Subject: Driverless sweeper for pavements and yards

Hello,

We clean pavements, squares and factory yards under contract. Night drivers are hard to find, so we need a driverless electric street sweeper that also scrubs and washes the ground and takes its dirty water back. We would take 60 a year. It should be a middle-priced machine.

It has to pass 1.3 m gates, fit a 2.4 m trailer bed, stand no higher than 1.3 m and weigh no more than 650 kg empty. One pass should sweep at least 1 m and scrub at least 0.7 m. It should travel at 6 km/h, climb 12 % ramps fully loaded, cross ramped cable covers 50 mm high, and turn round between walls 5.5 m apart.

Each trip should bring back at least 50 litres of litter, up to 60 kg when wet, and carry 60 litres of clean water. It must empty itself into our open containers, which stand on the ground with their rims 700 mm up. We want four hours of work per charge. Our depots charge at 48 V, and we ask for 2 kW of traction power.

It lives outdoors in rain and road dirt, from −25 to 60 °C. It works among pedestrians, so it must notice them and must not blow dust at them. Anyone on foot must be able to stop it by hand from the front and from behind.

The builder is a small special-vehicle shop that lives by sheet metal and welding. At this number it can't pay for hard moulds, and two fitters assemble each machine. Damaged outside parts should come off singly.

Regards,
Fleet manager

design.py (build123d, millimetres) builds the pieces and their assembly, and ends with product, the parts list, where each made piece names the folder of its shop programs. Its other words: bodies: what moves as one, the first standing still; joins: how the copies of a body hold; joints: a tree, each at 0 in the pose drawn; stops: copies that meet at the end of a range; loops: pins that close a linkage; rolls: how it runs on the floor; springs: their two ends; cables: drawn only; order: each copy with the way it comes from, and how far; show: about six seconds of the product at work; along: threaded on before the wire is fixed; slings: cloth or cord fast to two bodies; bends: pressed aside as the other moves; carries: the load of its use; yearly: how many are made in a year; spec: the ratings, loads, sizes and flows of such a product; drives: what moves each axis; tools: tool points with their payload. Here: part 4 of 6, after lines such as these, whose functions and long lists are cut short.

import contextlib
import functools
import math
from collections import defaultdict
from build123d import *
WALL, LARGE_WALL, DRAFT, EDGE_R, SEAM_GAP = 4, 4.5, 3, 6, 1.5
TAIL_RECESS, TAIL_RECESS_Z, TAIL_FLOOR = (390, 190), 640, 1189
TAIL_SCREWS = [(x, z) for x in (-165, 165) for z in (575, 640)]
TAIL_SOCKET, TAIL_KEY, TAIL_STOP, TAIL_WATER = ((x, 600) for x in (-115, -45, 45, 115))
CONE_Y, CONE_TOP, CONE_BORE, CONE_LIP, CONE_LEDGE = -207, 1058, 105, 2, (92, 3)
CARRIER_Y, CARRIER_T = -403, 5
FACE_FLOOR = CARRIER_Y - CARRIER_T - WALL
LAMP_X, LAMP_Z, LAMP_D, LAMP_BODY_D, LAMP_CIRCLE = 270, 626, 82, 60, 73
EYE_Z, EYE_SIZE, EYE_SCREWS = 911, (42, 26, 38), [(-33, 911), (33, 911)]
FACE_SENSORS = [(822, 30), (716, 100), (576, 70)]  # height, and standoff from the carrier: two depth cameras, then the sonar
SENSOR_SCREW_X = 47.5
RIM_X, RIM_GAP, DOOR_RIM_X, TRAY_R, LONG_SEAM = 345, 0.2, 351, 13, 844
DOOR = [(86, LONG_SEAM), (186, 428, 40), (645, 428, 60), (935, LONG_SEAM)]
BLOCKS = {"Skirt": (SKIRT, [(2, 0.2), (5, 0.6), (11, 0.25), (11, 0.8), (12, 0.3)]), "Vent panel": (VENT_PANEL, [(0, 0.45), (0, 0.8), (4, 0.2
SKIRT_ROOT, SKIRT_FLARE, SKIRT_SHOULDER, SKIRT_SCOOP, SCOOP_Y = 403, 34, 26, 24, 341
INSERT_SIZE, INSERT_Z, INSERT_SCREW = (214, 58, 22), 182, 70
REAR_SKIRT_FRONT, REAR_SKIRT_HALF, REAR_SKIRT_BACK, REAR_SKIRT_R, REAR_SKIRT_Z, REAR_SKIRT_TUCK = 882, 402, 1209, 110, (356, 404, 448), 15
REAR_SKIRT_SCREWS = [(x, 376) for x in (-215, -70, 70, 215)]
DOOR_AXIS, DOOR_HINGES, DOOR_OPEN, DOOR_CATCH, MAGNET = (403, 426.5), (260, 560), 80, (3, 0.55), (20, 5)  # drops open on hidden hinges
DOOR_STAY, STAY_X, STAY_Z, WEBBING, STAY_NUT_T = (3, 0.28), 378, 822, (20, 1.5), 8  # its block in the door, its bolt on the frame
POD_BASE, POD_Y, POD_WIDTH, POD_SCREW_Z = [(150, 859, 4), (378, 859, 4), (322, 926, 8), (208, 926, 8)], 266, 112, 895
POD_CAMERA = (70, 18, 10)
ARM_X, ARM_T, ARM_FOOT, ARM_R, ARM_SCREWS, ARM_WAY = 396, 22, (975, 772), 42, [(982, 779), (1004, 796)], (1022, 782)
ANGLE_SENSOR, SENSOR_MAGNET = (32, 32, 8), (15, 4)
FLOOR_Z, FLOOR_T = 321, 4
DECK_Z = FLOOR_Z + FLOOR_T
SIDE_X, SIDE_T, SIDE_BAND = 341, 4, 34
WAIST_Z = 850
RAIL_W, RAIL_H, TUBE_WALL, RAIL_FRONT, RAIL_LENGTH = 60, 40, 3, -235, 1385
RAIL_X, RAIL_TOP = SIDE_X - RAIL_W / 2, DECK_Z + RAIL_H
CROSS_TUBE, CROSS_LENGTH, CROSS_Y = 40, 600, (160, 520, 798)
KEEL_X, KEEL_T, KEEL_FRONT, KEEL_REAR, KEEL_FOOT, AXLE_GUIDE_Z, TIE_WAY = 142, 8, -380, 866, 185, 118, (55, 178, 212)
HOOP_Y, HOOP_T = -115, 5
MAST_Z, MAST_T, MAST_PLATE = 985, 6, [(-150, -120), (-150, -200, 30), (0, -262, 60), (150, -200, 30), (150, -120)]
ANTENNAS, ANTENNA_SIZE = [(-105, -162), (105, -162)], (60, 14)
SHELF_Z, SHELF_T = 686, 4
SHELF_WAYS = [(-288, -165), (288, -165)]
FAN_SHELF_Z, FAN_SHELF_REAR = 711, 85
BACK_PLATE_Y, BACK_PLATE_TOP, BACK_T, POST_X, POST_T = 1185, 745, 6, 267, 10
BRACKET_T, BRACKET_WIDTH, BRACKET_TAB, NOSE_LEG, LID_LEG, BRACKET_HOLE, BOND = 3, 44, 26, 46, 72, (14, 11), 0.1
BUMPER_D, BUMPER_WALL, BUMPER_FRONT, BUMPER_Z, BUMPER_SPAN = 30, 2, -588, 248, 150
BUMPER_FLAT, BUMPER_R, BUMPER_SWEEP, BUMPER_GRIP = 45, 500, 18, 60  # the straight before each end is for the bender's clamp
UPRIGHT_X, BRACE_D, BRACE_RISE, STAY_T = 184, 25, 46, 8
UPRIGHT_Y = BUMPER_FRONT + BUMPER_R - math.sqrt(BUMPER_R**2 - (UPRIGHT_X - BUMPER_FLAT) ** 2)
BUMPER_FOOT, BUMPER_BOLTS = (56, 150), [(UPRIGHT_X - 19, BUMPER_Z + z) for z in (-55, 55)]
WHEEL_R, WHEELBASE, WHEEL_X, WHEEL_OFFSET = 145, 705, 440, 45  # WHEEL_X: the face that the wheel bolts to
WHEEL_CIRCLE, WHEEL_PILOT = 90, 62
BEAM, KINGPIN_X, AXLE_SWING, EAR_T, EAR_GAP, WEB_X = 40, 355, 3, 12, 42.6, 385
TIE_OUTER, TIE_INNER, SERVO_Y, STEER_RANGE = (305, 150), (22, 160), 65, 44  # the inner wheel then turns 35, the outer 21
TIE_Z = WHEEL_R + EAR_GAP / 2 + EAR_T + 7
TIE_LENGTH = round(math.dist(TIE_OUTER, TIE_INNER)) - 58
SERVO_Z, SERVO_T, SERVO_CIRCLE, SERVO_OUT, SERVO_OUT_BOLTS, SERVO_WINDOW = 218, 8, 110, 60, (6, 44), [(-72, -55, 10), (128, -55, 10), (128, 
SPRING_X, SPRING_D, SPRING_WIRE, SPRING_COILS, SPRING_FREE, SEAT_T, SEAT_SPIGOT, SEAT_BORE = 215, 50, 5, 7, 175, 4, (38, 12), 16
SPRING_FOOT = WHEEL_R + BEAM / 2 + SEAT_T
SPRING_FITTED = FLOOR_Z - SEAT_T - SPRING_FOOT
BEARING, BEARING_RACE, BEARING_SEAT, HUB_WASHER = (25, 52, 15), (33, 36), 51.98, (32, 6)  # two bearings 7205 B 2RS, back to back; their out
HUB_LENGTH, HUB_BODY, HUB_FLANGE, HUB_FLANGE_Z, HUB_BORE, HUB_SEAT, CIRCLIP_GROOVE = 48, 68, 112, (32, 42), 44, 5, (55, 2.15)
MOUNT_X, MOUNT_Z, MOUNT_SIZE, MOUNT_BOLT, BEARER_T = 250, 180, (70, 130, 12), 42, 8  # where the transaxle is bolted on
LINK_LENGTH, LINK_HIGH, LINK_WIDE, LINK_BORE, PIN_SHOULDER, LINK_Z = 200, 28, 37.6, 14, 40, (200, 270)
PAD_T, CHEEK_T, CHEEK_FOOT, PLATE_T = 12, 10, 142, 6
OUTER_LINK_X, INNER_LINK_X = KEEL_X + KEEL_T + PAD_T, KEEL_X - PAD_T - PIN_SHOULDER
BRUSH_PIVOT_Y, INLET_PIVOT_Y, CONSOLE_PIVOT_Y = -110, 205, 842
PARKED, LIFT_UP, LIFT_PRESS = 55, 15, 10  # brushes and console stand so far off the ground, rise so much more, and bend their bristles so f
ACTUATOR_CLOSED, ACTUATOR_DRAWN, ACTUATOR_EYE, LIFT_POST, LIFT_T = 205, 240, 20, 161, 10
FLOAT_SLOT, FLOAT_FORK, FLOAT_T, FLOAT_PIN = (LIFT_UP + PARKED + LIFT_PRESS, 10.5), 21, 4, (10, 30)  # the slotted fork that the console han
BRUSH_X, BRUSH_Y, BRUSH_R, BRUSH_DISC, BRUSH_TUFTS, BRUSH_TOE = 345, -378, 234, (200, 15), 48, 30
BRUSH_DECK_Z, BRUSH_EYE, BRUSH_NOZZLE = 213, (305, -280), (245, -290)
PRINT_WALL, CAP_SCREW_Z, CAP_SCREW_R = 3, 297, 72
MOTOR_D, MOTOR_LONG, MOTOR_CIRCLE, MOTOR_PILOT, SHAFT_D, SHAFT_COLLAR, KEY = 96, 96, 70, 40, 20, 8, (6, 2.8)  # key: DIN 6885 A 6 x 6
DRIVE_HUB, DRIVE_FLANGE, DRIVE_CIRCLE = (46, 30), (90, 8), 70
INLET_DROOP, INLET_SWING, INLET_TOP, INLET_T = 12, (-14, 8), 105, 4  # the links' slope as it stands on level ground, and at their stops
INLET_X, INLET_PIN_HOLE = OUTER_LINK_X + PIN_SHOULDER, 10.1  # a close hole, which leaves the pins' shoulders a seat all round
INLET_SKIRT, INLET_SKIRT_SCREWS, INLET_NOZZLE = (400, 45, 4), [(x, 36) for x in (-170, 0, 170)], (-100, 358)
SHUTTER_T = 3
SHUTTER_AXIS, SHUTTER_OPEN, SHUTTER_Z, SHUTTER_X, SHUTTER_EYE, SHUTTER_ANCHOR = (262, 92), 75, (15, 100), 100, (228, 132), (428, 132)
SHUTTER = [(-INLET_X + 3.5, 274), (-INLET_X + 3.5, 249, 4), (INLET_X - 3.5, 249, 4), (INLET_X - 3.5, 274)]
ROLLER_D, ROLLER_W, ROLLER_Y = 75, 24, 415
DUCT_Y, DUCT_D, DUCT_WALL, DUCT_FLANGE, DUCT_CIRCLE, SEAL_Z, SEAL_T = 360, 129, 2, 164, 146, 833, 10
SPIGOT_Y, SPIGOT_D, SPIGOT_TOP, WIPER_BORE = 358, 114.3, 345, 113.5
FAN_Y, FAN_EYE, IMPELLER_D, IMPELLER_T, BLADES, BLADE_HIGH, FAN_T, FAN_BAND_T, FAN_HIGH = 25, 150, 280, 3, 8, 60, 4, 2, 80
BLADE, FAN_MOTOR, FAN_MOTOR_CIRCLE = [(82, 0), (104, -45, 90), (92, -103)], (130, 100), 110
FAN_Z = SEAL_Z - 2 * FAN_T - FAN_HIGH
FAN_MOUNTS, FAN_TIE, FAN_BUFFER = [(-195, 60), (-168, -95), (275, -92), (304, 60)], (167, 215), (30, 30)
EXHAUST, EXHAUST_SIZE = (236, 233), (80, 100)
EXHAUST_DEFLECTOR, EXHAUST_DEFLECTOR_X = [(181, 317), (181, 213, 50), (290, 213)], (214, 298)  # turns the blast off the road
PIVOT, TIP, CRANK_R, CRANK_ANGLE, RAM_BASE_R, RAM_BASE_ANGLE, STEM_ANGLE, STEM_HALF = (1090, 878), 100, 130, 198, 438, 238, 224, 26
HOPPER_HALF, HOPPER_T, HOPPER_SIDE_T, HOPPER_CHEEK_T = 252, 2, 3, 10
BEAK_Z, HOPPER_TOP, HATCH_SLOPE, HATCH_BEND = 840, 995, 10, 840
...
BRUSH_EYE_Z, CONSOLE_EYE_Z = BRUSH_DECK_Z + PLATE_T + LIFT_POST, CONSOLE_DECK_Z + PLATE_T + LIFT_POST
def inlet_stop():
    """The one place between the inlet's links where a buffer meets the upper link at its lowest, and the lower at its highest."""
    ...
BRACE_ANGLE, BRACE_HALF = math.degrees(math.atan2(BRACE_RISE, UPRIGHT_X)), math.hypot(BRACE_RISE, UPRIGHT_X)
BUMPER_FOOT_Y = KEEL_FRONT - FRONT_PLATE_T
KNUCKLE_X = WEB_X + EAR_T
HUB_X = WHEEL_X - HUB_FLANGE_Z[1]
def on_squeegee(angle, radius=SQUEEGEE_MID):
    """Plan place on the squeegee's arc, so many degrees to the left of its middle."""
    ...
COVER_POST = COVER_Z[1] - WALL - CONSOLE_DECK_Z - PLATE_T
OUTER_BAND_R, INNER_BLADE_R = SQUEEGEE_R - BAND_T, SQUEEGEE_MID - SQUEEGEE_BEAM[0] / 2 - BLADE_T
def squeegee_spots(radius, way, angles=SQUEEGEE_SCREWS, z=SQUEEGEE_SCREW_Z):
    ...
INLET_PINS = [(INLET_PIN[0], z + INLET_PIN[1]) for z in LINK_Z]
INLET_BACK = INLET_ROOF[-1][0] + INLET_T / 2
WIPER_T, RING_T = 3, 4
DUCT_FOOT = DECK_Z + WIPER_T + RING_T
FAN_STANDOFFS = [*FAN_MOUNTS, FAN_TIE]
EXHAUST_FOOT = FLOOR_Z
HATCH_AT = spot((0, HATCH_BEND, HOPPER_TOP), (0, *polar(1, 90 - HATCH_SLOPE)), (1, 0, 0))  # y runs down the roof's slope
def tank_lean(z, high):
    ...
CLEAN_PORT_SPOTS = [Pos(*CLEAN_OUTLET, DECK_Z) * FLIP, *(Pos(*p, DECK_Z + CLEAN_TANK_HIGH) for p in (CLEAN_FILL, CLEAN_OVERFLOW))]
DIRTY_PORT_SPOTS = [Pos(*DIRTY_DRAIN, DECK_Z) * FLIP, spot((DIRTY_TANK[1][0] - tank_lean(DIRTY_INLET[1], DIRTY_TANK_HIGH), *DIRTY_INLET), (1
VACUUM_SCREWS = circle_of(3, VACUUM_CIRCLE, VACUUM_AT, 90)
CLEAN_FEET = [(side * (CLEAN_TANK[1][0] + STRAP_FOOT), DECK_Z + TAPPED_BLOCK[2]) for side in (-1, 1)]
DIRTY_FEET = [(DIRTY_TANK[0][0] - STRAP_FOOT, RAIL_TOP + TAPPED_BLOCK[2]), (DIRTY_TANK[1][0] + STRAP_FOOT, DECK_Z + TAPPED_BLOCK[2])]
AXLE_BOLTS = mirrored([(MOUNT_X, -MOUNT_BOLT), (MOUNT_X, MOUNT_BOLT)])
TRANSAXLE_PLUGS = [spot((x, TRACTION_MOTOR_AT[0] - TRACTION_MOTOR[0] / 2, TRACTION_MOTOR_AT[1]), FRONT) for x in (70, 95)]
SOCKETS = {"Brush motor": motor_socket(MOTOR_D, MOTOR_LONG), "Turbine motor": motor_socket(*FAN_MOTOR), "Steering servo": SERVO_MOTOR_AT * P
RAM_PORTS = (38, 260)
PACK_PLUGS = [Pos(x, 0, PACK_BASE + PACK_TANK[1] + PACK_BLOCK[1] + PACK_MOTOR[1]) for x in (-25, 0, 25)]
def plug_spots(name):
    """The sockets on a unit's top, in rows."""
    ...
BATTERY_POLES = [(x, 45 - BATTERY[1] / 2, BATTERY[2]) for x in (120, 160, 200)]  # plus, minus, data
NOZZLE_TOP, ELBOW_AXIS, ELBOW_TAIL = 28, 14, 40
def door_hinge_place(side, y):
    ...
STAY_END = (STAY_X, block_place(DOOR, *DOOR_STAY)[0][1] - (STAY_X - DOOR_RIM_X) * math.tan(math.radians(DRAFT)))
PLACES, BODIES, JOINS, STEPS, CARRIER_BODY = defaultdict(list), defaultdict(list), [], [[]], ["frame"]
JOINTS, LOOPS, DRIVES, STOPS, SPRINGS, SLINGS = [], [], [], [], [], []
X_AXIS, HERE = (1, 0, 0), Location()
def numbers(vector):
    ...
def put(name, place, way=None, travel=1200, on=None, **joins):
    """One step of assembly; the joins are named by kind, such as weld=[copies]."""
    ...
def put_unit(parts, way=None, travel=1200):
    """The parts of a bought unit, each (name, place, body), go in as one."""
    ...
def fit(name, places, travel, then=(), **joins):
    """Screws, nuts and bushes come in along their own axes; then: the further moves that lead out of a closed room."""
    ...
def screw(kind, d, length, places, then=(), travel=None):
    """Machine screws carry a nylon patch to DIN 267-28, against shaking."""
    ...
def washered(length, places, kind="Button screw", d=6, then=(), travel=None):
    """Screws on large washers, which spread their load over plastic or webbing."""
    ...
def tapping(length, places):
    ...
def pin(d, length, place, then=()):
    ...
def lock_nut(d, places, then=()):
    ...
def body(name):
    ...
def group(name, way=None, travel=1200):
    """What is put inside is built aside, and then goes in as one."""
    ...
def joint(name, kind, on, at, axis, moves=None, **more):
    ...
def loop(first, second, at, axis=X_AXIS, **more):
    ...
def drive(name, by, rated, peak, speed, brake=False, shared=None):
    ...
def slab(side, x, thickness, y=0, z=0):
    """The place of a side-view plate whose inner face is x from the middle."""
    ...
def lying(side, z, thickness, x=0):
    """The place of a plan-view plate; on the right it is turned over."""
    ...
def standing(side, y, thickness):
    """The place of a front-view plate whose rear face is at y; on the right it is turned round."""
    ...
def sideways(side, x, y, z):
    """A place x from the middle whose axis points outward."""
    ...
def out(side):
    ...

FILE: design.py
def weld_frame():
    floor = put("Floor", Pos(0, 0, FLOOR_Z))
    tubes = [put("Cross tube", side_at(-CROSS_LENGTH / 2, y, FLOOR_Z - CROSS_TUBE / 2), DOWN, weld=floor) for y in CROSS_Y]
    keels = [put("Keel", slab(side, KEEL_X, KEEL_T), DOWN, weld=[floor, *tubes]) for side in SIDES]
    rails = [put("Rail", front_at(RAIL_FRONT + RAIL_LENGTH, side * RAIL_X, DECK_Z + RAIL_H / 2), UP, weld=floor) for side in SIDES]
    put("Front plate", front_at(KEEL_FRONT), FRONT, weld=keels)
    shelf = put("Servo shelf", Pos(0, 0, SERVO_Z), DOWN, weld=keels)
    put("Front axle fork", front_at(-EAR_GAP / 2), DOWN, weld=[shelf, *keels])
    put("Rear axle fork", front_at(EAR_GAP / 2 + EAR_T), DOWN, weld=[shelf, *keels])
    hoop = put("Hoop", front_at(HOOP_Y), UP, weld=rails)
    back = put("Back plate", HERE, UP, weld=floor)
    put("Console lift arm", side_at(CONSOLE_EYE[0] + ACTUATOR_EYE / 2), UP, weld=back)
    put("Exhaust deflector", side_at(sum(EXHAUST_DEFLECTOR_X) / 2), DOWN, weld=tubes[0])
    for y, feet in (*((y, CLEAN_FEET) for y in CLEAN_STRAPS), (DIRTY_STRAP, DIRTY_FEET)):
        for x, z in feet:
            put("Tapped block", Pos(x, y, z), UP, weld=rails[1] if z > RAIL_TOP else floor)
    fit("Pump pad", [UNITS["Water pump"][1] * Pos(u, 0, -PLATE_T) for u, _ in foot_holes(WATER_PUMP[0])[::2]], 400, weld=floor)
    frames = []
    for side, keel, rail in zip(SIDES, keels, rails):
        for x, y in ((KEEL_X + KEEL_T, BRUSH_PIVOT_Y), (KEEL_X + KEEL_T, INLET_PIVOT_Y), (KEEL_X - PAD_T, CONSOLE_PIVOT_Y)):
            put("Link pad", slab(side, x, PAD_T, y), DOWN, weld=keel)
        put("Spring seat", Pos(side * SPRING_X, 0, FLOOR_Z) * FLIP, DOWN, weld=floor)
        bearers = [put("Axle bearer", standing(side, WHEELBASE + y, BEARER_T), DOWN, weld=[floor, keel]) for y in (-MOUNT_SIZE[1] / 2, MOUNT_SIZE[1] / 2 + BEARER_T)]
        web = put("Axle web", slab(side, MOUNT_X - MOUNT_SIZE[0] / 2, PLATE_T, WHEELBASE, MOUNT_Z + MOUNT_SIZE[2]), DOWN, weld=[floor, *bearers])
        put("Axle mount", Pos(side * MOUNT_X, WHEELBASE, MOUNT_Z), DOWN, weld=[web, *bearers])
        put("Hopper post", slab(side, POST_X, POST_T), UP, weld=[floor, back])
        put("Inner ram lug", slab(side, RAM_X - LUG_GAP / 2 - TAPPED_LUG_T, TAPPED_LUG_T), UP, weld=rail)
        put("Outer ram lug", slab(side, RAM_X + LUG_GAP / 2, LUG_T), UP, weld=rail)
        put("Tank stop", Pos(TANK_STOP_X, CLEAN_TANK[1 + (side > 0)][1] + side * (TANK_STOP[1] / 2 - tank_lean(DECK_Z + TANK_STOP[2], CLEAN_TANK_HIGH)), DECK_Z), UP, weld=floor)
        frames.append(put("Side frame", slab(side, SIDE_X, SIDE_T), out(side), weld=[floor, rail, hoop]))
        put("Waist rail", lying(side, WAIST_Z, SHELF_T), UP, weld=frames[-1])
    put("Fan shelf", Pos(0, 0, FAN_SHELF_Z), UP, weld=[hoop, *frames])
    arms = [put("Brush lift arm", slab(side, BRUSH_EYE[0] + ACTUATOR_EYE / 2, LIFT_T), FRONT, weld=hoop) for side in SIDES]
    shelf = put("Front shelf", Pos(0, 0, SHELF_Z), FRONT, weld=[hoop, *arms])
    fit("Tapped block", [spot((x, CARRIER_Y, z), FRONT, UP) for x, z in CARRIER_BOLTS], 100, weld=shelf)
    put("Mast plate", Pos(0, 0, MAST_Z), FRONT, weld=hoop)
    return keels, frames


def mount_grommets():
    fit("Grommet", [*(Pos(*p, FLOOR_Z) for p in FLOOR_WAYS), *(Pos(*p, SHELF_Z) for p in SHELF_WAYS)], 20)


def mount_wheel(side, y):
    place = sideways(side, WHEEL_X, y, WHEEL_R)
    rim, tyre = put_unit([("Rim", place), ("Tyre", place)], out(side))
    screw("Bolt", 10, 16, [place * Pos(*p, 4) for p in circle_of(4, WHEEL_CIRCLE)])
    put("Wheel cap", place, out(side), snap=rim)
    return tyre


def bushed(size, holder, centre, axis, half):
    """A bush is pressed into each end of a bore."""
    fit(f"Bush {size}", [spot(Vector(centre) + Vector(axis) * (way * half), Vector(axis) * way) for way in (1, -1)], 20, press=holder)


def tie_ends(side):
    return [Vector(side * x, y, TIE_Z) for x, y in (TIE_INNER, TIE_OUTER)]


def mount_tie_rod(side, knuckle):
    rod, (inner, outer) = f"{SIDES[side]} tie rod".lower(), tie_ends(side)
    along = (outer - inner).normalized()
    with group(rod, UP), body(rod):
        put("Tie rod", spot((inner + outer) / 2 - along * (TIE_LENGTH / 2), along))
        for end, way, holder in ((inner, along, "pitman"), (outer, -along, knuckle)):
            with group(f"{rod} end on {holder}", -way, 30):
                put_unit([("Rod end", spot(end, UP, way)), ("Rod end ball", spot(end, UP, way), holder)])
                put("Thin nut M10", spot((inner + outer) / 2 - way * (TIE_LENGTH / 2), -way), way, 30)
    screw("Bolt", 10, 25, [Pos(outer) * Pos(0, 0, ROD_END_BALL[1] / 2)])

def mount_front_axle(keels):
    with group("steering servo", [(0, 0, 200), (0, 300, 0)]):
        servo = put_unit([("Steering servo", Pos(0, SERVO_Y, SERVO_Z + SERVO_T)), ("Servo output", Pos(0, SERVO_Y, SERVO_Z + SERVO_T), "pitman")])
    screw("Cap screw", 8, 16, [Pos(*p, SERVO_Z + SERVO_T + SERVO_FLANGE[1]) for p in SERVO_BOLTS])
    pitman_z = TIE_Z + ROD_END_BALL[1] / 2
    with body("pitman"):
        put("Pitman arm", Pos(0, SERVO_Y, pitman_z), DOWN)
        screw("Cap screw", 6, 25, [Pos(*p, pitman_z) * FLIP for p in circle_of(*SERVO_OUT_BOLTS, (0, SERVO_Y), 0)])
    joint("steering", "hinge", "frame", (0, SERVO_Y, pitman_z), UP, "pitman", range=[-STEER_RANGE, STEER_RANGE], after={"axle": 0})  # the range holds with the axle level
    drive("steering", servo, 60, 160, 45)
    with group("front axle", DOWN), body("axle"):
        beam = put("Axle beam", Pos(0, 0, WHEEL_R))
        fit("Spring seat", [Pos(side * SPRING_X, 0, SPRING_FOOT - SEAT_T) for side in SIDES], 100, weld=beam)
        bushed("16x18x17", beam, (0, 0, WHEEL_R), REAR, BEAM / 2)
        for side, hand in SIDES.items():
            bushed("16x18x17", beam, (side * KINGPIN_X, 0, WHEEL_R), UP, BEAM / 2)
            spring = put("Axle spring", Pos(side * SPRING_X, 0, SPRING_FOOT), UP)
            SPRINGS.append({"copy": spring, "from": ["axle", [side * SPRING_X, 0, SPRING_FOOT]], "to": ["frame", [side * SPRING_X, 0, SPRING_FOOT + SPRING_FITTED]]})
            with body(f"{hand} knuckle".lower()) as knuckle:
                with group(knuckle, out(side)):
                    web = put("Knuckle web", slab(side, WEB_X, EAR_T, 0, WHEEL_R))
                    put("Stub axle", sideways(side, KNUCKLE_X, 0, WHEEL_R), out(side), weld=web)
                    put("Knuckle ear", lying(side, WHEEL_R - EAR_GAP / 2 - EAR_T, EAR_T, KINGPIN_X), DOWN, weld=web)
                    put("Steering arm", lying(side, WHEEL_R + EAR_GAP / 2, EAR_T, KINGPIN_X), UP, weld=web)
                pin(16, 55, Pos(side * KINGPIN_X, 0, WHEEL_R - EAR_GAP / 2))
                mount_tie_rod(side, knuckle)
    pin(16, 55, front_at(EAR_GAP / 2, 0, WHEEL_R))
    joint("axle", "hinge", "frame", (0, 0, WHEEL_R), REAR, range=[-AXLE_SWING, AXLE_SWING])
    STOPS.extend({"joint": "axle", "at": -side * AXLE_SWING, "between": [beam, keel]} for side, keel in zip(SIDES, keels))
    tyres = []
    for side, hand in SIDES.items():
        knuckle, rod, wheel = (f"{hand} {name}".lower() for name in ("knuckle", "tie rod", "front wheel"))
        inner, outer = tie_ends(side)
        with body("pitman"):
            screw("Bolt", 10, 25, [Pos(inner) * FLIP * Pos(0, 0, ROD_END_BALL[1] / 2)])
        hub = sideways(side, HUB_X, 0, WHEEL_R)
        with group(wheel + " hub", out(side)), body(wheel):
            housing = put("Wheel hub", hub)
            for turn in (HERE, FLIP):
                place = hub * Pos(0, 0, HUB_SEAT + BEARING[2]) * turn
                JOINS.append([put_unit([("Sealed 2RS bearing outer ring", place), ("Sealed 2RS bearing inner ring", place, knuckle)], out(-side), 60)[0], housing, "press"])
            put("Circlip", hub * Pos(0, 0, HUB_SEAT - 2.05), out(-side), 20, snap=housing)
        with body(knuckle):
            fit("Hub washer", [hub * Pos(0, 0, HUB_SEAT + 2 * BEARING[2])], 40)
            lock_nut(16, [hub * Pos(0, 0, HUB_SEAT + 2 * BEARING[2] + HUB_WASHER[1])])
        with body(wheel):
            tyres.append([wheel, mount_wheel(side, 0)])
        joint(knuckle, "hinge", "axle", (side * KINGPIN_X, 0, WHEEL_R), UP)
        joint(wheel, "hinge", knuckle, (side * WHEEL_X, 0, WHEEL_R), X_AXIS)
        joint(rod, "ball", "pitman", inner, (outer - inner).normalized())
        loop(rod, knuckle, outer, UP, type="ball")
    return tyres


def mount_rear_axle():
    wheels = [f"{hand} rear wheel".lower() for hand in SIDES.values()]
    flanges = [("Transaxle flange", sideways(side, WHEEL_X, WHEELBASE, WHEEL_R), wheel) for side, wheel in zip(SIDES, wheels)]
    case, *flanges = put_unit([("Transaxle", Pos(0, WHEELBASE, WHEEL_R)), *flanges], DOWN)
    screw("Bolt", 12, 45, [Pos(x, WHEELBASE + y, MOUNT_Z - AXLE_PAD[1]) * FLIP for x, y in AXLE_BOLTS])
    lock_nut(12, [Pos(x, WHEELBASE + y, MOUNT_Z + MOUNT_SIZE[2]) for x, y in AXLE_BOLTS])
    tyres = []
    for side, wheel, other, flange in zip(SIDES, wheels, wheels[::-1], flanges):
        with body(wheel):
            tyres.append([wheel, mount_wheel(side, WHEELBASE)])
        joint(wheel, "hinge", "frame", (side * WHEEL_X, WHEELBASE, WHEEL_R), X_AXIS)
        drive(wheel, (case, flange), 100, 300, 770, True, other)  # the motor's 9 N m through 25:1, less a tenth, halved by the differential
    return tyres


def add_link(name, side, x, y, z, angle):
    """A link with its four bushes, from a pivot on the frame; x is the inner end of its pins' shoulders."""
    middle = side * (x + PIN_SHOULDER / 2)
    with body(name):
        link = put("Link", side_at(middle, y, z) * Rot(0, 0, angle))
        for run in (0, LINK_LENGTH):
            bushed("12x14x15", link, (middle, *polar(run, angle, (y, z))), X_AXIS, LINK_WIDE / 2)
    return link


def hang_on_links(carrier, sides, x, y, angle, way):
    """A carrier's parallel links go on while it is built aside; way: the side of the links (1 outer) that its plates are on."""
    links = {}
    for side in sides:
        for level, z in zip(("lower", "upper"), LINK_Z):
            name = f"{carrier} {level} link" if len(sides) == 1 else f"{carrier} {SIDES[side].lower()} {level} link"
            far = polar(LINK_LENGTH, angle, (y, z))
            with group(name, (0, *polar(1, angle + 180)), 400):
                links[name] = add_link(name, side, x, y, z, angle)
            pin(12, PIN_SHOULDER, sideways(side, x + PIN_SHOULDER * (way > 0), *far) * (FLIP if way > 0 else HERE))
            at = side * (x + PIN_SHOULDER / 2)
            joint(name, "hinge", "frame", (at, y, z), X_AXIS)
            joint(carrier, "hinge", name, (at, *far), X_AXIS) if len(links) == 1 else loop(name, carrier, (at, *far))
    return links


def pin_links(sides, x, y, way, detour=()):
    """detour: the moves that lead the left pins round the exhaust's deflector."""
    for side in sides:
        for z in LINK_Z:
            pin(12, PIN_SHOULDER, sideways(side, x + PIN_SHOULDER * (way < 0), y, z) * (FLIP if way < 0 else HERE), [*detour * (side > 0), (0, 0, -400)])


def pin_in_slot(name, on, eye):
    """A shoulder screw through a slotted fork and an actuator's eye; its washer is tight on the shoulder, and leaves both free."""
    end = eye * Pos(0, 0, FLOAT_PIN[1] / 2)
    with body(f"{on} float") as slider:
        screw_pin = pin(*FLOAT_PIN, end * FLIP)
        fit("Large washer M8", [end], 16)
        lock_nut(8, [end * Pos(0, 0, LARGE_WASHER[8][2])])
    joint(slider, "turn-slide", on, eye.position, DOWN, about=numbers(X_AXIS), range=[0, FLOAT_SLOT[0]], after={name: PARKED + LIFT_PRESS}, holds_by="load")  # the road lifts it
    STOPS.extend({"joint": slider + ".slide", "at": at, "between": [screw_pin, "Console lift post-1"]} for at in (0, FLOAT_SLOT[0]))
    return slider


def mount_actuator(name, kind, size, holder, moved, top, foot, across, way, face, reach, rating, slotted=False):
    """An actuator between two shoulder screws, whose shoulders bear on plates that face so; reach: its travel in and out."""
    closed, width, d = size[:3]
    top, foot = Vector(top), Vector(foot)
    along = (foot - top).normalized()
    place = spot(top, along, across)
    parts = put_unit([(kind, place, name + " actuator"), (kind + " rod", place * Pos(0, 0, (foot - top).length - closed), name + " rod")], way)
    for at, on in [(top, holder)] if slotted else [(top, holder), (foot, moved)]:
        with body(on):
            pin(d, round(width), spot(at - Vector(face) * (round(width) / 2), face))
    if slotted:
        moved = pin_in_slot(name, moved, spot(foot, face))
    joint(name + " actuator", "hinge", holder, top, X_AXIS)
    joint(name, "slide", name + " actuator", foot, along, name + " rod", range=reach, **({"after": {moved + ".slide": 0}} if slotted else {}))
    loop(name + " rod", moved, foot)
    drive(name, parts, *rating, True)


def mount_brush_motor(place, name, carrier, speed):
    """A gearmotor on a deck, screwed from below."""
    motor = put_unit([("Brush motor", place), ("Brush motor shaft", place, name)], UP)
    screw("Cap screw", 6, 16, [place * Pos(*p, -PLATE_T) * FLIP for p in circle_of(4, MOTOR_CIRCLE)])
    joint(name, "hinge", carrier, place.position, UP)
    drive(name, motor, 10, 30, speed)


def mount_hub(motor, flange_out):
    """A keyed hub, held on the motor's shaft by a screw and washer; gives the place of its flange's outer face."""
    end = motor * Pos(0, 0, -SHAFT_COLLAR - DRIVE_HUB[1])
    hub = end if flange_out else motor * Pos(0, 0, -SHAFT_COLLAR) * FLIP
    put("Drive hub", hub, Plane(end * FLIP).z_dir, 60)
    washered(20, [end * FLIP], "Bolt", 8)
    return hub


def mount_brush(motor, parts):
    hub = mount_hub(motor, True)
    disc, *tufts = put_unit([(part, hub) for part in parts], DOWN)
    JOINS.extend([ring, disc, "press"] for ring in tufts)
    washered(25, [hub * Pos(*p, -BRUSH_DISC[1]) * FLIP for p in circle_of(4, DRIVE_CIRCLE)], "Bolt")


def mount_side_brush(side):
    brush = f"{SIDES[side]} brush".lower()
    carrier, top = brush + " carrier", BRUSH_DECK_Z + PLATE_T
    axis = Pos(side * BRUSH_X, BRUSH_Y, 0) * Rot(0, 0, side * BRUSH_TOE)
    with group(brush + " unit", DOWN), body(carrier):
        deck = put("Brush deck", lying(side, BRUSH_DECK_Z, PLATE_T))
        put("Cheek", slab(side, OUTER_LINK_X + PIN_SHOULDER, CHEEK_T, BRUSH_PIVOT_Y - LINK_LENGTH), UP, weld=deck)
        put("Lift post", slab(side, BRUSH_EYE[0] + ACTUATOR_EYE / 2, LIFT_T, BRUSH_EYE[1], top), UP, weld=deck)
        fit("Nozzle", [Pos(side * BRUSH_NOZZLE[0], BRUSH_NOZZLE[1], top)], 30)
        mount_brush_motor(axis * Pos(0, 0, top), brush, carrier, 720)
        put("Brush housing", axis, DOWN)
        tapping(16, [axis * Pos(*p, top) for p in HOUSING_SCREWS])
        put(SIDES[side] + " brush cap", axis, UP)
        tapping(13, [axis * place for place in cap_screw_spots(CAP_SCREW_R + 5)])
        with body(brush):
            mount_brush(axis * Pos(0, 0, top), ("Brush disc", "Brush bristles"))
        hang_on_links(carrier, [side], OUTER_LINK_X, BRUSH_PIVOT_Y, 180, 1)
    pin_links([side], OUTER_LINK_X, BRUSH_PIVOT_Y, 1)
    x, y = side * BRUSH_EYE[0], BRUSH_EYE[1]
    mount_actuator(brush + " lift", "Lift actuator", LIFT_ACTUATOR, "frame", carrier, (x, y, BRUSH_EYE_Z + ACTUATOR_DRAWN), (x, y, BRUSH_EYE_Z), FRONT, [(-side * 80, 0, 0), (0, 750, 0)], out(-side), [-LIFT_UP, PARKED + LIFT_PRESS], (500, 1500, 15))


def mount_inlet():
    rollers = []
    with group("suction inlet", DOWN), body("inlet"):
        roof = put("Inlet roof", HERE)
        put("Spigot", Pos(0, SPIGOT_Y, INLET_TOP - INLET_T), UP, weld=roof)
        put("Shutter anchor", side_at(SHUTTER_X), UP, weld=roof)
        for side in SIDES:
            put("Inlet side", slab(side, INLET_X, INLET_T), out(side), weld=roof)
        fit("Nozzle", [Pos(*INLET_NOZZLE, INLET_TOP)], 30)
        put("Inlet skirt", front_at(INLET_BACK + INLET_SKIRT[2]), REAR)
        put("Skirt band", front_at(INLET_BACK + INLET_SKIRT[2] + BAND_T), REAR)
        screw("Button screw", 4, 10, [spot((x, INLET_BACK + INLET_SKIRT[2] + BAND_T, z), REAR) for x, z in INLET_SKIRT_SCREWS])
        first = len(JOINTS)
        links = hang_on_links("inlet", SIDES, OUTER_LINK_X, INLET_PIVOT_Y, -INLET_DROOP, 1)
        lock_nut(10, [sideways(side, INLET_X + INLET_T, *p) for side in SIDES for p in INLET_PINS])
        with body("shutter"):
            with group("shutter", FRONT):
                put("Shutter lever", side_at(SHUTTER_X), FRONT, weld=put("Shutter", HERE))
            for side in SIDES:
                ear = sideways(side, SHUTTER[-1][0] + SHUTTER_T / 2, *SHUTTER_AXIS)
                pin(8, 10, ear)
                lock_nut(6, [ear * Pos(0, 0, -SHUTTER_T) * FLIP])
        joint("shutter", "hinge", "inlet", (0, *SHUTTER_AXIS), X_AXIS)
        opened = polar(math.dist(SHUTTER_AXIS, SHUTTER_EYE), math.degrees(math.atan2(SHUTTER_EYE[1] - SHUTTER_AXIS[1], SHUTTER_EYE[0] - SHUTTER_AXIS[0])) - SHUTTER_OPEN, SHUTTER_AXIS)
        stroke = round(math.dist(SHUTTER_ANCHOR, opened) - math.dist(SHUTTER_ANCHOR, SHUTTER_EYE))
        mount_actuator("shutter drive", "Shutter actuator", SHUTTER_ACTUATOR, "inlet", "shutter", (SHUTTER_X - 5, *SHUTTER_ANCHOR), (SHUTTER_X - 5, *SHUTTER_EYE), DOWN, UP, (-1, 0, 0), [stroke, 0], (150, 300, 30))
        for side, hand in SIDES.items():
            roller, axle = f"{hand} roller".lower(), sideways(side, INLET_X + INLET_T, ROLLER_Y, ROLLER_D / 2)
            rollers.append([roller, put("Inlet roller", axle * Pos(0, 0, 3.15), out(side), on=roller)])
            pin(12, 30, axle)
            lock_nut(10, [axle * Pos(0, 0, -INLET_T) * FLIP])
            joint(roller, "hinge", "inlet", axle.position, X_AXIS)
    pin_links(SIDES, OUTER_LINK_X, INLET_PIVOT_Y, 1, [(0, 130, 0)])
    buffers = [fit("Rubber buffer", [sideways(side, KEEL_X + KEEL_T, *inlet_stop())], 92, [*[(0, 80, 0)] * (side > 0), (0, 0, -400)])[0] for side in SIDES]
    low, high = (angle + INLET_DROOP for angle in INLET_SWING)
    JOINTS[first].update(name="inlet float", range=[low, high], holds_by="load")  # the road carries its rollers
    lower, upper = list(links.values())[:2]
    STOPS.extend([{"joint": "inlet float", "at": low, "between": [upper, buffers[0]]}, {"joint": "inlet float", "at": high, "between": [lower, buffers[0]]}])
    return rollers


def mount_console():
    top = CONSOLE_DECK_Z + PLATE_T
    with group("washing console", DOWN), body("console"):
        deck = put("Console deck", Pos(0, 0, CONSOLE_DECK_Z))
        for side in SIDES:
            put("Console lift post", slab(side, FLOAT_FORK / 2, FLOAT_T, CONSOLE_EYE[1], top), UP, weld=deck)
            put("Cheek", slab(side, INNER_LINK_X - CHEEK_T, CHEEK_T, CONSOLE_PIVOT_Y + LINK_LENGTH), UP, weld=deck)
        hang_on_links("console", SIDES, INNER_LINK_X, CONSOLE_PIVOT_Y, 0, -1)
        with group("squeegee", DOWN):
            beam = put("Squeegee beam", HERE)
            put("Pickup tube", Pos(*on_squeegee(0), CONSOLE_DECK_Z - SQUEEGEE_BEAM[1]) * FLIP, DOWN, weld=beam)
            for which, way, radius in (("Outer", 1, SQUEEGEE_R), ("Inner", -1, INNER_BLADE_R - BAND_T)):
                put(which + " blade", HERE, UP)
                put(which + " band", HERE, UP)
                screw("Button screw", 5, 16, squeegee_spots(radius, way))
            fit("Guard buffer", [Pos(*on_squeegee(side * GUARD_ANGLE), CONSOLE_DECK_Z) for side in SIDES], 30)
        screw("Bolt", 8, 25, [Pos(*on_squeegee(angle), top) for angle in SQUEEGEE_BOLTS])
        fit("Hose elbow", [Pos(*on_squeegee(0), top) * Rot(0, 0, -90)], 20)
        for side, hand in SIDES.items():
            scrub, motor = f"{hand} scrub brush".lower(), Pos(side * SCRUB_X, SCRUB_Y, top) * Rot(0, 0, side * 90)
            posts = [Pos(side * x, y, top) for x, y in COVER_POSTS]
            fit("Cover post", posts, 20)
            screw("Bolt", 6, 16, [post * Pos(0, 0, -PLATE_T) * FLIP for post in posts])
            fit("Nozzle", [Pos(side * CONSOLE_NOZZLE[0], CONSOLE_NOZZLE[1], top)], 30)
            mount_brush_motor(motor, scrub, "console", 1200)
            with body(scrub):
                mount_brush(motor, ["Scrub brush"])
            put(hand + " console cover", HERE, UP)
            washered(16, [post * Pos(0, 0, COVER_POST + WALL) for post in posts])
    pin_links(SIDES, INNER_LINK_X, CONSOLE_PIVOT_Y, -1)
    mount_actuator("console lift", "Lift actuator", LIFT_ACTUATOR, "frame", "console", (*CONSOLE_EYE, CONSOLE_EYE_Z + ACTUATOR_DRAWN), (*CONSOLE_EYE, CONSOLE_EYE_Z), REAR, [(0, -30, 0), (-12, 0, 0), (0, 0, 1200)], (-1, 0, 0), [-LIFT_UP, PARKED + LIFT_PRESS], (1000, 1500, 15), slotted=True)


def mount_units(*names):
    for name in names:
        put(name, UNITS[name][1], Plane(UNITS[name][1]).z_dir, 150 if name in ON_SHELF else 450)
        screw("Cap screw", 4, 10, unit_screws(name), travel=140 if name in ON_SHELF else 450)


def mount_sensors():
    """The carrier comes off with its sensors, and the battery then slides out to the front."""
    front = CARRIER_Y - CARRIER_T
    with group("sensor carrier", FRONT):
        put("Sensor carrier", front_at(CARRIER_Y))
        fit("Small grommet", [front_at(CARRIER_Y, 0, z) for z, _ in FACE_SENSORS], 20)
        for (z, standoff), names in zip(FACE_SENSORS, (("Far depth camera", "Far depth camera glass"), ("Depth camera", "Depth camera glass"), ("Sonar",))):
            with group(f"sensor at {z}", FRONT):
                put_unit([(name, front_at(front - standoff, 0, z)) for name in names])
                for side in SIDES:
                    put(f"Standoff M4x{standoff}", spot((side * SENSOR_SCREW_X, front - standoff, z), REAR), REAR, 10)
        put("Front camera", front_at(front, 0, EYE_Z), FRONT)
        screw("Cap screw", 4, 10, [spot((x, CARRIER_Y, z), REAR) for x, z in (*SENSOR_SCREWS, *EYE_BACK_SCREWS)])
    screw("Bolt", 6, 16, [front_at(front, *p) for p in CARRIER_BOLTS])
    fit("Antenna", [Pos(*p, MAST_Z + MAST_T) for p in ANTENNAS], 20)


def mount_electrics():
    mount_units(*ON_SHELF, "Water pump", "Coolant pump", "Radiator", "Traction drive")
    fit(f"Standoff M3x{BOARD_STANDOFF}", [Pos(*p, SHELF_Z + SHELF_T) for p in BOARD_POSTS], 10)
    put("Controller board", Pos(*BOARD_AT, SHELF_Z + SHELF_T + BOARD_STANDOFF), UP, 150)
    screw("Cap screw", 3, 6, [Pos(*p, SHELF_Z + SHELF_T + BOARD_STANDOFF + BOARD[2]) for p in BOARD_POSTS])
    put("Battery", Pos(0, BATTERY_Y, DECK_Z), FRONT)
    screw("Bolt", 8, 16, [Pos(*p, FLOOR_Z) * FLIP for p in BATTERY_BOLTS])


def on_boss(port, tail):
    return spot((port * Pos(0, 0, BOSS_FLANGE[1])).position, Plane(port).z_dir, tail)


def mount_tanks():
    (drain, inlet), (outlet, fill, overflow), top = DIRTY_PORT_SPOTS, CLEAN_PORT_SPOTS, DECK_Z + DIRTY_TANK_HIGH
    with group("dirty water tank", UP):
        dirty = put("Dirty tank", Pos(0, 0, DECK_Z))
        fit("Tank boss", DIRTY_PORT_SPOTS, 20, weld=dirty)
        fit("Drain valve", [on_boss(drain, out(-1))], 20)
        fit("Hose elbow", [on_boss(inlet, Plane(inlet).z_dir.cross(Vector(FRONT)))], 20)
        fit("Rivet nut", [Pos(*p, top) for p in VACUUM_SCREWS], 20, crimp=dirty)
        put("Blower gasket", Pos(*VACUUM_AT, top), UP)
        put("Suction motor", Pos(*VACUUM_AT, top + FOAM_GAP), UP)
        screw("Cap screw", 5, 20, [Pos(*p, top + FOAM_GAP + VACUUM_FLANGE) for p in VACUUM_SCREWS])
    with group("clean water tank", UP):
        clean = put("Clean tank", Pos(0, 0, DECK_Z))
        fit("Tank boss", CLEAN_PORT_SPOTS, 20, weld=clean)
        fit("Tube elbow", [on_boss(port, REAR) for port in (fill, overflow)], 20)
    fit("Tube elbow", [on_boss(outlet, out(-1))], 20)
    for name, straps, feet in (("Dirty", [DIRTY_STRAP], DIRTY_FEET), ("Clean", CLEAN_STRAPS, CLEAN_FEET)):
        for y in straps:
            put(name + " tank strap", front_at(y), UP)
            screw("Cap screw", 6, 12, [Pos(x, y, z + STRAP_T) for x, z in feet])


def mount_air_way():
    put("Duct wiper", Pos(0, DUCT_Y, DECK_Z), UP)
    with group("duct", UP):
        duct = put("Duct", Pos(0, DUCT_Y, DUCT_FOOT))
        put("Duct flange", Pos(0, DUCT_Y, DUCT_FOOT - RING_T), DOWN, weld=duct)
        put("Duct seal", Pos(0, DUCT_Y, SEAL_Z), UP, glue=put("Duct flange", Pos(0, DUCT_Y, SEAL_Z - RING_T), UP, weld=duct))
    for x, y in DUCT_BOLTS:
        screw("Bolt", 6, 20, [Pos(x, y, DUCT_FOOT)], [(x / 2, (y - DUCT_Y) / 2, 0), (0, 0, 900)])
    lock_nut(6, [Pos(*p, FLOOR_Z) * FLIP for p in DUCT_BOLTS])


def mount_turbine():
    motor, inside = Pos(0, FAN_Y, FAN_Z) * FLIP, FAN_Z + FAN_T
    with group("turbine", [(0, 0, 95), (0, 70, 0), (0, 0, 900)]):
        floor = put("Turbine floor", Pos(0, 0, FAN_Z))
        put("Exhaust pipe", Pos(*EXHAUST, EXHAUST_FOOT), DOWN, weld=floor)
        for name in ("Turbine scroll", "Turbine outlet"):
            put(name, Pos(0, 0, inside + FAN_HIGH / 2), UP, weld=floor)
        parts = put_unit([("Turbine motor", motor), ("Turbine motor shaft", motor, "impeller")], DOWN)
        screw("Cap screw", 6, 16, [Pos(*p, inside) for p in circle_of(4, FAN_MOTOR_CIRCLE, (0, FAN_Y))])
        with body("impeller"):
            back = mount_hub(motor, False) * Pos(0, 0, DRIVE_FLANGE[1])
            with group("impeller", UP):
                disc = put("Impeller disc", back)
                blades = [put("Impeller blade", back * Location((0, 0, IMPELLER_T + BLADE_HIGH / 2), (0, 0, 360 * k / BLADES)), UP, weld=disc) for k in range(BLADES)]
                put("Impeller ring", back * Pos(0, 0, IMPELLER_T + BLADE_HIGH), UP, weld=blades)
            screw("Bolt", 6, 10, [back * Pos(*p, IMPELLER_T) for p in circle_of(4, DRIVE_CIRCLE)])  # then balanced on its motor, in two planes, to ISO 21940 G6.3
        fit(f"Standoff M8x{FAN_HIGH}", [Pos(*p, inside) for p in FAN_STANDOFFS], 20)
        fit("Rubber buffer", [Pos(*p, FAN_Z) * FLIP for p in FAN_MOUNTS], 30)
        screw("Bolt", 8, 16, [Pos(*FAN_TIE, FAN_Z) * FLIP])
        cover = put("Turbine cover", Pos(0, 0, inside + FAN_HIGH), UP)
        screw("Bolt", 8, 16, [Pos(*p, SEAL_Z) for p in FAN_STANDOFFS])
        put("Turbine seal", Pos(0, FAN_Y, SEAL_Z), UP, glue=cover)
    for x, y in FAN_MOUNTS:
        screw("Bolt", 8, 10, [Pos(x, y, FAN_SHELF_Z) * FLIP], [(0, -y, 0), (math.copysign(600, x), 0, 0)])
    joint("impeller", "hinge", "frame", motor.position, UP)
    drive("impeller", parts, 2.8, 6, 30000)
    put("Power pack", Pos(PACK_X, PACK_Y, 0), UP)
    screw("Bolt", 8, 16, [side_at(SIDE_X + SIDE_T, *p) for p in PACK_BOLTS])


def mount_hopper():
    outer = HOPPER_HALF + HOPPER_SIDE_T + HOPPER_CHEEK_T
    for side, post in zip(SIDES, ("Hopper post-1", "Hopper post-2")):
        fit("Bush 20x23x16.5", [sideways(side, POST_X, *PIVOT) * FLIP], 30, press=post)
    with group("hopper", UP), body("hopper"):
        beak = put("Hopper beak", HERE)
        basin = put("Hopper bin", side_at(0), DOWN, weld=beak)
        put("Deflector", side_at(0), UP, weld=beak)
        mesh = put("Mesh", front_at(MESH_Y, 0, (BEAK_Z + HOPPER_TOP) / 2), UP, weld=beak)
        roof = put("Hopper roof", HERE, UP, weld=[beak, basin, mesh])
        brackets = []
        for side in SIDES:
            with group(f"{SIDES[side]} hopper side".lower(), out(side)):
                wall = put("Hopper side", slab(side, HOPPER_HALF, HOPPER_SIDE_T), weld=[beak, basin, roof, mesh])
                fit("Weld nut", [place * Pos(0, 0, -BRACKET_T - HOPPER_SIDE_T) * FLIP for place in bracket_screws(LID_BRACKET_SPOTS[side], LID_LEG)], 10, weld=wall)
            cheek = put("Hopper cheek", slab(side, HOPPER_HALF + HOPPER_SIDE_T, HOPPER_CHEEK_T), out(side), weld=wall)
            put("Crank pin", sideways(side, outer, *CRANK), out(side), weld=cheek)
            brackets += [put("Lid bracket", place, out(side)) for place in LID_BRACKET_SPOTS[side]]
            screw("Bolt", 6, 12, bracket_screws(LID_BRACKET_SPOTS[side], LID_LEG))
            name, base, tip = f"{SIDES[side]} ram".lower(), Vector(side * RAM_X, *RAM_BASE), Vector(side * RAM_X, *CRANK)
            along, length = (tip - base).normalized(), (tip - base).length
            place = spot(base, along, along.cross(Vector(X_AXIS)) * -1)
            parts = put_unit([("Ram barrel", place, name + " barrel"), ("Ram rod", place * Pos(0, 0, length - RAM_CLOSED), name + " rod")], out(side))
            fit("Hard washer M12", [sideways(side, outer + CRANK_PIN[-2][1], *CRANK)], 20)
            lock_nut(12, [sideways(side, outer + CRANK_PIN[-2][1] + HARD_WASHER[2], *CRANK)])
            joint(name + " barrel", "hinge", "frame", base, X_AXIS)
            joint(name, "slide", name + " barrel", tip, along, name + " rod")
            loop(name + " rod", "hopper", tip)
        hatch = put("Hatch", HATCH_AT * Pos(0, 0, FOAM_GAP), UP, on="hatch")
        for x in HATCH_HINGES:
            place = HATCH_AT * side_at(x, *HATCH_AXIS)
            leaves = put_unit([("Hatch hinge roof leaf", place), ("Hatch hinge hatch leaf", place, "hatch")], UP)
            JOINS.extend([leaf, other, "weld"] for leaf, other in zip(leaves, (roof, hatch)))
        put("Hatch gasket", HATCH_AT, Plane(HATCH_AT).y_dir, 300, glue=roof)
        joint("hatch", "hinge", "hopper", place.position, X_AXIS, range=[0, HATCH_OPEN], holds_by="load")  # the litter pushes it open when the hopper is tipped
        STOPS.append({"joint": "hatch", "at": HATCH_OPEN, "between": leaves})
        with group("lid", UP):
            JOINS.extend([lid, other, "glue"] for lid in [put("Lid", HERE)] for other in brackets)
            for side, hand in SIDES.items():
                pod = put(hand + " pod", HERE, out(side))
                tapping(13, [place * FLIP for place in pod_spots(side, LARGE_WALL)[:2]])
                fit("Pod camera", [pod_camera_spot(side) * Pos(0, 0, -POD_CAMERA[2])], 20, glue=pod)
    joint("hopper", "hinge", "frame", (0, *PIVOT), X_AXIS, range=[-TIP, 0])
    drive("hopper", parts, 670, 840, 6, True)
    for side in SIDES:
        with body("hopper"):
            axle = put("Pivot pin", sideways(side, outer, *PIVOT), out(side))
            fit("Sensor magnet", [sideways(side, outer + PIVOT_PIN[-1][1], *PIVOT)], 20, glue=axle)
            lock_nut(16, [sideways(side, outer - HOPPER_CHEEK_T, *PIVOT) * FLIP], [(0, 0, -70), (0, 400, 0)])
        pin(16, 30, sideways(side, RAM_X - LUG_GAP / 2, *RAM_BASE))


def block_spot(side, corners, block, x=RIM_X):
    (y, z), (dy, dz) = block_place(corners, *block)
    return spot((side * x, y, z), out(side), (0, dy, dz))


def mount_flange_blocks(side):
    """They are bolted to the side frame first, and the panels bonded over them; the bolts then take a panel off again."""
    blocks = {}
    for name, (corners, places) in BLOCKS.items():
        spots = [block_spot(side, corners, place) for place in places]
        blocks[name] = fit("Flange block", spots, 100)
        for place in spots:
            at = place.position
            screw("Bolt", 6, 12, [place * Pos(0, 0, -SIDE_T) * FLIP], [(0, DUCT_Y - at.Y, 0)] * (at.Y < FAN_SHELF_REAR and at.Z < FAN_SHELF_Z), 90)
    return blocks


def mount_side_covers(side, blocks):
    hand = SIDES[side]
    for name in BLOCKS:
        with group(f"{hand} {name}".lower(), out(side)):
            put(f"{hand} {name.lower()}", HERE, glue=blocks[name])
            if name == "Skirt":
                put("Skirt insert", sideways(side, INSERT_X + 4 * BOND, SCOOP_Y, INSERT_Z), out(side))
                tapping(16, [sideways(side, INSERT_X - WALL, *p) * FLIP for p in INSERT_SCREWS])
            if name == "Quarter panel":
                arm = put(hand + " arm cover", HERE, out(side))
                tapping(13, [place * FLIP for place in arm_spots(side, WALL)[:2]])
                fit("Angle sensor", [sideways(side, ARM_X + ARM_T - ANGLE_SENSOR[2], *PIVOT)], 20, glue=arm)

def mount_door(side, frame):
    door, thick = f"{SIDES[side]} door".lower(), WEBBING[1]
    magnet = put("Magnet", block_spot(side, DOOR, DOOR_CATCH), out(side), glue=frame)
    anchor, eye = (spot((side * x, STAY_Y, z), out(side), UP) for x, z in ((RIM_X, STAY_Z), STAY_END))
    with group(door, out(side)), body(door):
        panel = put(SIDES[side] + " door", HERE)
        keeper = put("Flange block", block_spot(side, DOOR, DOOR_CATCH, RIM_X + MAGNET[1]), out(-side), glue=panel)
        put("Flange block", eye, out(-side), glue=panel)
        for y in DOOR_HINGES:
            leaves = put_unit([("Door hinge frame leaf", door_hinge_place(side, y), "frame"), ("Door hinge door leaf", door_hinge_place(side, y))], DOWN)
        washered(10, [door_flange(side, y) for y in DOOR_SCREW_Y], d=4, travel=40)
        stay, _ = put_unit([("Door stay", standing(side, STAY_Y, 0), "frame"), ("Door stay nut", anchor, "frame")], out(-side))
        washered(12, [eye * Pos(0, 0, -thick) * FLIP], then=[(0, 40, 0), (-side * 200, 0, 0)], travel=14)
    screw("Cap screw", 5, 10, [sideways(side, SIDE_X, *p) * FLIP for p in HINGE_BOLTS], [(0, 0, 800)])
    screw("Bolt", 6, 12, [anchor * Pos(0, 0, -SIDE_T) * FLIP])  # the stay is screwed on with the door open
    joint(door, "hinge", "frame", door_hinge_place(side, sum(DOOR_HINGES) / 2).position, (0, side, 0), range=[0, DOOR_OPEN], holds_by=[magnet, keeper])
    SLINGS.append([stay, "frame", door])


def mount_stop(name, place, panel):
    parts = put_unit([("Stop switch", place), ("Stop button", place, name)], Plane(place).z_dir, 40)
    fit("Panel nut", [place * Pos(0, 0, -panel) * FLIP], PANEL_STEM)
    joint(name, "slide", "frame", place.position, -Plane(place).z_dir, range=[0, STOP_STROKE], holds_by=parts)


def mount_tail():
    fit("Standoff M6x20", [spot((x, BACK_PLATE_Y, z), REAR) for x, z in REAR_SKIRT_SCREWS], 10)
    put("Rear skirt", HERE, REAR)
    washered(16, [spot((x, REAR_SKIRT_BACK, z), REAR) for x, z in REAR_SKIRT_SCREWS])
    on_tail = lambda at: spot((at[0], TAIL_FLOOR, at[1]), REAR)
    with group("tail", REAR):
        put("Tail", HERE)
        for name, at in zip(("Tail lamp", "Tail lamp", "Rear camera", "Charging socket", "Key switch", "Water inlet"), TAIL_UNITS):
            fit(name, [on_tail(at)], 40)
            fit("Panel nut", [on_tail(at) * Pos(0, 0, -WALL) * FLIP], PANEL_STEM)
        mount_stop("tail stop", on_tail(TAIL_STOP), WALL)
    washered(12, [on_tail(at) for at in TAIL_SCREWS])


def mount_nose():
    brackets = [put("Nose bracket", place, FRONT) for place in NOSE_BRACKET_SPOTS]
    for bracket, place in zip(brackets, NOSE_BRACKET_SPOTS):
        fit("Weld nut", bracket_screws([place], NOSE_LEG), 10, weld=bracket)
    screw("Bolt", 6, 16, [place * Pos(0, 0, -BRACKET_T - HOOP_T) * FLIP for place in bracket_screws(NOSE_BRACKET_SPOTS, NOSE_LEG)])
    with group("nose", [(0, -60, 0), (0, 0, 16), (0, -900, 0)]):
        put("Lidar cone", HERE, UP, glue=put("Nose", HERE, glue=brackets))
        mount_stop("shoulder stop", STOP_SPOT, LARGE_WALL + 1.2)
    put("Lidar seal", Pos(0, CONE_Y, LIDAR_FOOT - FOAM_GAP), UP)
    with group("lidar", UP):
        put_unit([(name, Pos(0, CONE_Y, LIDAR_FOOT)) for name in ("Lidar base", "Lidar window")])
        put("Lidar post", Pos(0, CONE_Y, MAST_Z + MAST_T), DOWN)
        screw("Cap screw", 5, 12, [Pos(*p, MAST_Z + MAST_T + LIDAR_POST[-2][1]) * FLIP for p in circle_of(3, LIDAR_CIRCLE, (0, CONE_Y))])
    fit("Thin nut M20, thread lock", [Pos(0, CONE_Y, MAST_Z) * FLIP], 50, [(0, 400, 0)])
    put("Face panel", HERE, FRONT)
    for side in SIDES:
        put_unit([(name, front_at(FACE_FLOOR, side * LAMP_X, LAMP_Z)) for name in ("Headlight", "Headlight ring", "Headlight lens")], FRONT)
    screw("Cap screw", 5, 16, [front_at(FACE_FLOOR - 5, *p) for p in LAMP_SCREWS])
    screw("Button screw", 5, 10, [front_at(FACE_FLOOR, *p) for p in EYE_SCREWS])


def mount_bumper():
    with group("bumper", FRONT):
        middle = Pos(0, UPRIGHT_Y, BUMPER_Z)
        long = put("Long brace", middle * Rot(0, 90 - BRACE_ANGLE, 0) * Rot(0, 0, 180))
        shorts = [put("Short brace", middle * Rot(0, turn + BRACE_ANGLE, 0), (side, 0, -side * BRACE_RISE / UPRIGHT_X), weld=long) for side, turn in zip(SIDES, (90, 270))]
        uprights = [put("Bumper upright", middle * Pos(side * UPRIGHT_X, 0, 0) * Rot(0, 0, side * math.degrees(math.asin((UPRIGHT_X - BUMPER_FLAT) / BUMPER_R))), out(side), weld=[long, short]) for side, short in zip(SIDES, shorts)]
        bows = []
        for way, turn in ((UP, 0), (DOWN, 180)):
            bows.append(put("Bumper bow", Location((0, BUMPER_FRONT, BUMPER_Z), (0, turn, 0)), way, weld=[*uprights, *bows]))
        for side, upright in zip(SIDES, uprights):
            stay = put("Bumper stay", slab(side, UPRIGHT_X - STAY_T / 2, STAY_T), REAR, weld=upright)
            put("Bumper foot", standing(side, BUMPER_FOOT_Y, STAY_T), REAR, weld=stay)
    for x, z in mirrored(BUMPER_BOLTS):
        screw("Bolt", 10, 20, [front_at(BUMPER_FOOT_Y - STAY_T, x, z)], [(-x, 0, 0), (0, 0, -400)])


KEELS, SIDE_FRAMES = weld_frame()
mount_grommets()
FLANGE_BLOCKS = [mount_flange_blocks(hand) for hand in SIDES]
TYRES = [*mount_front_axle(KEELS), *mount_rear_axle()]
mount_console()
for hand in SIDES:
    mount_side_brush(hand)
mount_electrics()
mount_sensors()
mount_air_way()
TYRES += mount_inlet()
mount_tanks()
mount_turbine()
mount_nose()
for hand, side_frame in zip(SIDES, SIDE_FRAMES):
    mount_door(hand, side_frame)
mount_hopper()
for hand, flange_blocks in zip(SIDES, FLANGE_BLOCKS):
    mount_side_covers(hand, flange_blocks)
mount_tail()
mount_bumper()

# ---------------------------------------------------------------- cables and hoses

BEND_FACTOR, ORANGE, BLUE = 3, "#e86a10 rubber", "#3f78c8 rubber"
CABLES = []


def cable(d, *legs, finish="black rubber"):
    """Each leg is (body, corners) and is tied to that body, its corners rounded; between two legs the cable hangs free."""
    through = []
    for on, *corners in legs:
        points = [Vector(corner) for corner in corners]
        ways = [(b - a).normalized() for a, b in zip(points, points[1:])]
        marks = [(points[0], ways[0])]
        for corner, before, after in zip(points[1:], ways, ways[1:]):
            reach = BEND_FACTOR * d * math.tan(math.radians(before.get_angle(after)) / 2)
            marks += [(corner - before * reach, before), (corner + after * reach, after)]
        marks.append((points[-1], ways[-1]))
        through += [[on, numbers(at), numbers(way)] for (at, way), (last, _) in zip(marks, [(None, None), *marks]) if last is None or (at - last).length > 1]
    CABLES.append({"d": d, "finish": finish, "through": through})


def on_piece(name, number, place, run=0):
    """The point so far out along a place on a piece's copy."""
    return (PLACES[name][number - 1] * place * Pos(0, 0, run)).position


def plug(name, number):
    return on_piece(name, 1, plug_spots(name)[number], PLUG[1])


def pole(number):
    return on_piece("Battery", 1, Pos(*BATTERY_POLES[number]), POLE[1])


def board_plug(name):
    x, y = BOARD_SUPPLY if name == "supply" else (BOARD_OUTPUTS[name], BOARD_ROWS[0] - 2) if name in BOARD_OUTPUTS else (BOARD_INPUTS[name], BOARD_ROWS[1])
    return on_piece("Controller board", 1, Pos(x, y, BOARD[2]))


def back(name, number=1, depth=0):
    return on_piece(name, number, FLIP, depth)


def socket(name, number=1, run=0):
    return on_piece(name, number, SOCKETS[name], PLUG[1] + run)


def nozzle(number, run=0):
    return on_piece("Nozzle", number, HERE, NOZZLE_TOP + run)


def hose_tail(number, run=0, name="Hose elbow"):
    return on_piece(name, number, side_at(0, 0, ELBOW_AXIS), ELBOW_TAIL + run)


def actuator_lead(name, kind, number, size):
    *_, motor, motor_long = size
    return [name + " actuator", *(on_piece(kind, number, Pos(-motor, 0, 18 + 0.8 * motor + motor_long), run) for run in (5, 0))]


def ram_lead(side, number):
    return [f"{SIDES[side]} ram barrel".lower(), *(on_piece("Ram barrel", 1 + (side < 0), side_at(RAM_TUBE / 2, 0, RAM_PORTS[number]), run) for run in (15, 10))]


def pack_plug(place):
    return on_piece("Power pack", 1, place, PLUG[1])


def brush_lead(side):
    """Down the lift post to the motor."""
    number = 3 + (side < 0)
    corner = socket("Brush motor", number, 72)
    return [f"{SIDES[side]} brush carrier".lower(), (side * 276, -345, 425), (side * 276, corner.Y, 425), corner, socket("Brush motor", number)]


def along_link(carrier, side, level, x, pivot_y, way):
    """Beside a link, level with its pins, so that lifting hardly draws on it."""
    name = f"{carrier} {level} link" if "brush" in carrier else f"{carrier} {SIDES[side].lower()} {level} link"
    return [name, *((side * x, pivot_y + way * run, LINK_Z[level == "upper"]) for run in (50, LINK_LENGTH - 80))]


def pod_lead(side):
    """From the hopper's pivot forward along its side and out through the lid."""
    hole = pod_spots(side, 0)[2]
    inside = (hole * Pos(0, 0, -45)).position
    return ["hopper", (side * 283, 1050, 915), (side * 283, POD_Y + 40, 915), (side * 320, POD_Y, inside.Z), inside, (hole * Pos(0, 0, 14)).position]


def angle_lead(side):
    """Through the quarter panel and up the channel in the arm cover."""
    return [arm_spots(side, 22)[2].position, (side * (ARM_X + 10), *ARM_WAY), back("Angle sensor", 1 + (side < 0))]


def down_stem(name, number=1):
    return back(name, number, PANEL_STEM)


# Rails
#   48 V, 150 A: battery > power box (main fuse, contactor) > traction drive 150 A > transaxle; turbine drive 40 A > turbine;
#       steering servo 15 A, four brush motors 10 A each, suction motor 15 A (drives built in, CAN in the same cable); power pack 40 A.
#   48 V, ahead of the contactor: charging socket 50 A; converter 12 A, which the key switch turns on through a relay in the power box.
#   24 V, 20 A: converter > computer 4 A, router 1 A, controller board 8 A, power box > three lift actuators 3 A each, shutter actuator 1 A.
#   24 V from the controller board, one switch each: headlights, tail lamps, water pump, coolant pump, radiator fan, the power pack's two valves.
#   24, 12 and 5 V from the computer, in the data cable: lidar, cameras, sonar, antennas. 5 V from the controller board: the two angle sensors.
#   The transaxle's encoder and its spring brake hang on the traction drive; the turbine's Hall sensors on the turbine drive.
#   Each stop button has two contacts into the power box's safety relay, which drops the contactor: all drives stop and the brake falls in.
cable(24, ["frame", hose_tail(2), (200, 405, 590), (200, 445, 535), (200, 445, 245), (200, 580, 245), (190, 610, 245), (190, 825, 245), (190, 885, 305), (190, 980, 305), (220, 1030, 305), (220, 1125, 305), (70, 1125, 305), (70, 1200, 305)], ["console", hose_tail(1, 74) + Vector(0, 0, 74), hose_tail(1, 74), hose_tail(1)], finish="grey rubber")  # squeegee to dirty tank
cable(12, ["frame", hose_tail(1, name="Tube elbow"), (115, 1125, 604), (115, 1140, 600), down_stem("Water inlet")])  # fills the clean tank
cable(12, ["frame", hose_tail(2, name="Tube elbow"), (-190, 1140, 604), (*FLOOR_WAYS[2], FLOOR_Z - 25)])  # its vent and overflow, open under the floor
cable(12, ["frame", hose_tail(3, name="Tube elbow"), (-310, 585, 308), (-310, 480, 310), (-310, 480, 170), (-312, 325, 170), plug("Water pump", 0)])
cable(12, ["frame", plug("Traction drive", 0), (195, 138, 385), (195, 140, 515), (290, 140, 515), (290, 295, 515), (290, 295, 440), (230, 295, 400), (230, 295, 360), (230, 335, 330), (230, 335, 265), (230, 440, 265), (175, 440, 265), (150, 460, 265), (70, 460, 265), (70, 460, 185), on_piece("Transaxle", 1, TRANSAXLE_PLUGS[0], PLUG[1])], finish=ORANGE)
cable(6, ["frame", plug("Traction drive", 2), (215, 98, 385), (215, 100, 335), (215, 165, 335), (185, 185, 335), (185, 320, 335), (225, 320, 335), (225, 320, 255), (225, 450, 255), (95, 450, 255), (95, 450, 185), on_piece("Transaxle", 1, TRANSAXLE_PLUGS[1], PLUG[1])])  # encoder and brake
cable(10, ["frame", pole(0), (120, -300, 675), (120, -175, 675), (290, -175, 675), (290, -175, 790), (290, -245, 790), (215, -247, 790), plug("Power box", 5)], finish="red rubber")
cable(10, ["frame", pole(1), (160, -300, 670), (160, -215, 670), (285, -215, 670), (285, -155, 670), (285, -155, 800), (285, -225, 800), (215, -227, 800), plug("Power box", 11)])
cable(12, ["frame", plug("Power box", 17), (215, -207, 815), (215, -120, 815), (315, -120, 815), (315, -120, 735), (225, -120, 735), (225, 110, 735), (225, 110, 490), (225, 140, 460), (225, 138, 405), plug("Traction drive", 3)], finish=ORANGE)
cable(10, ["frame", plug("Power box", 21), (175, -187, 840), (250, -185, 840), (250, -100, 840), (270, -70, 840), (268, 365, 840), pack_plug(PACK_PLUGS[1])], finish=ORANGE)
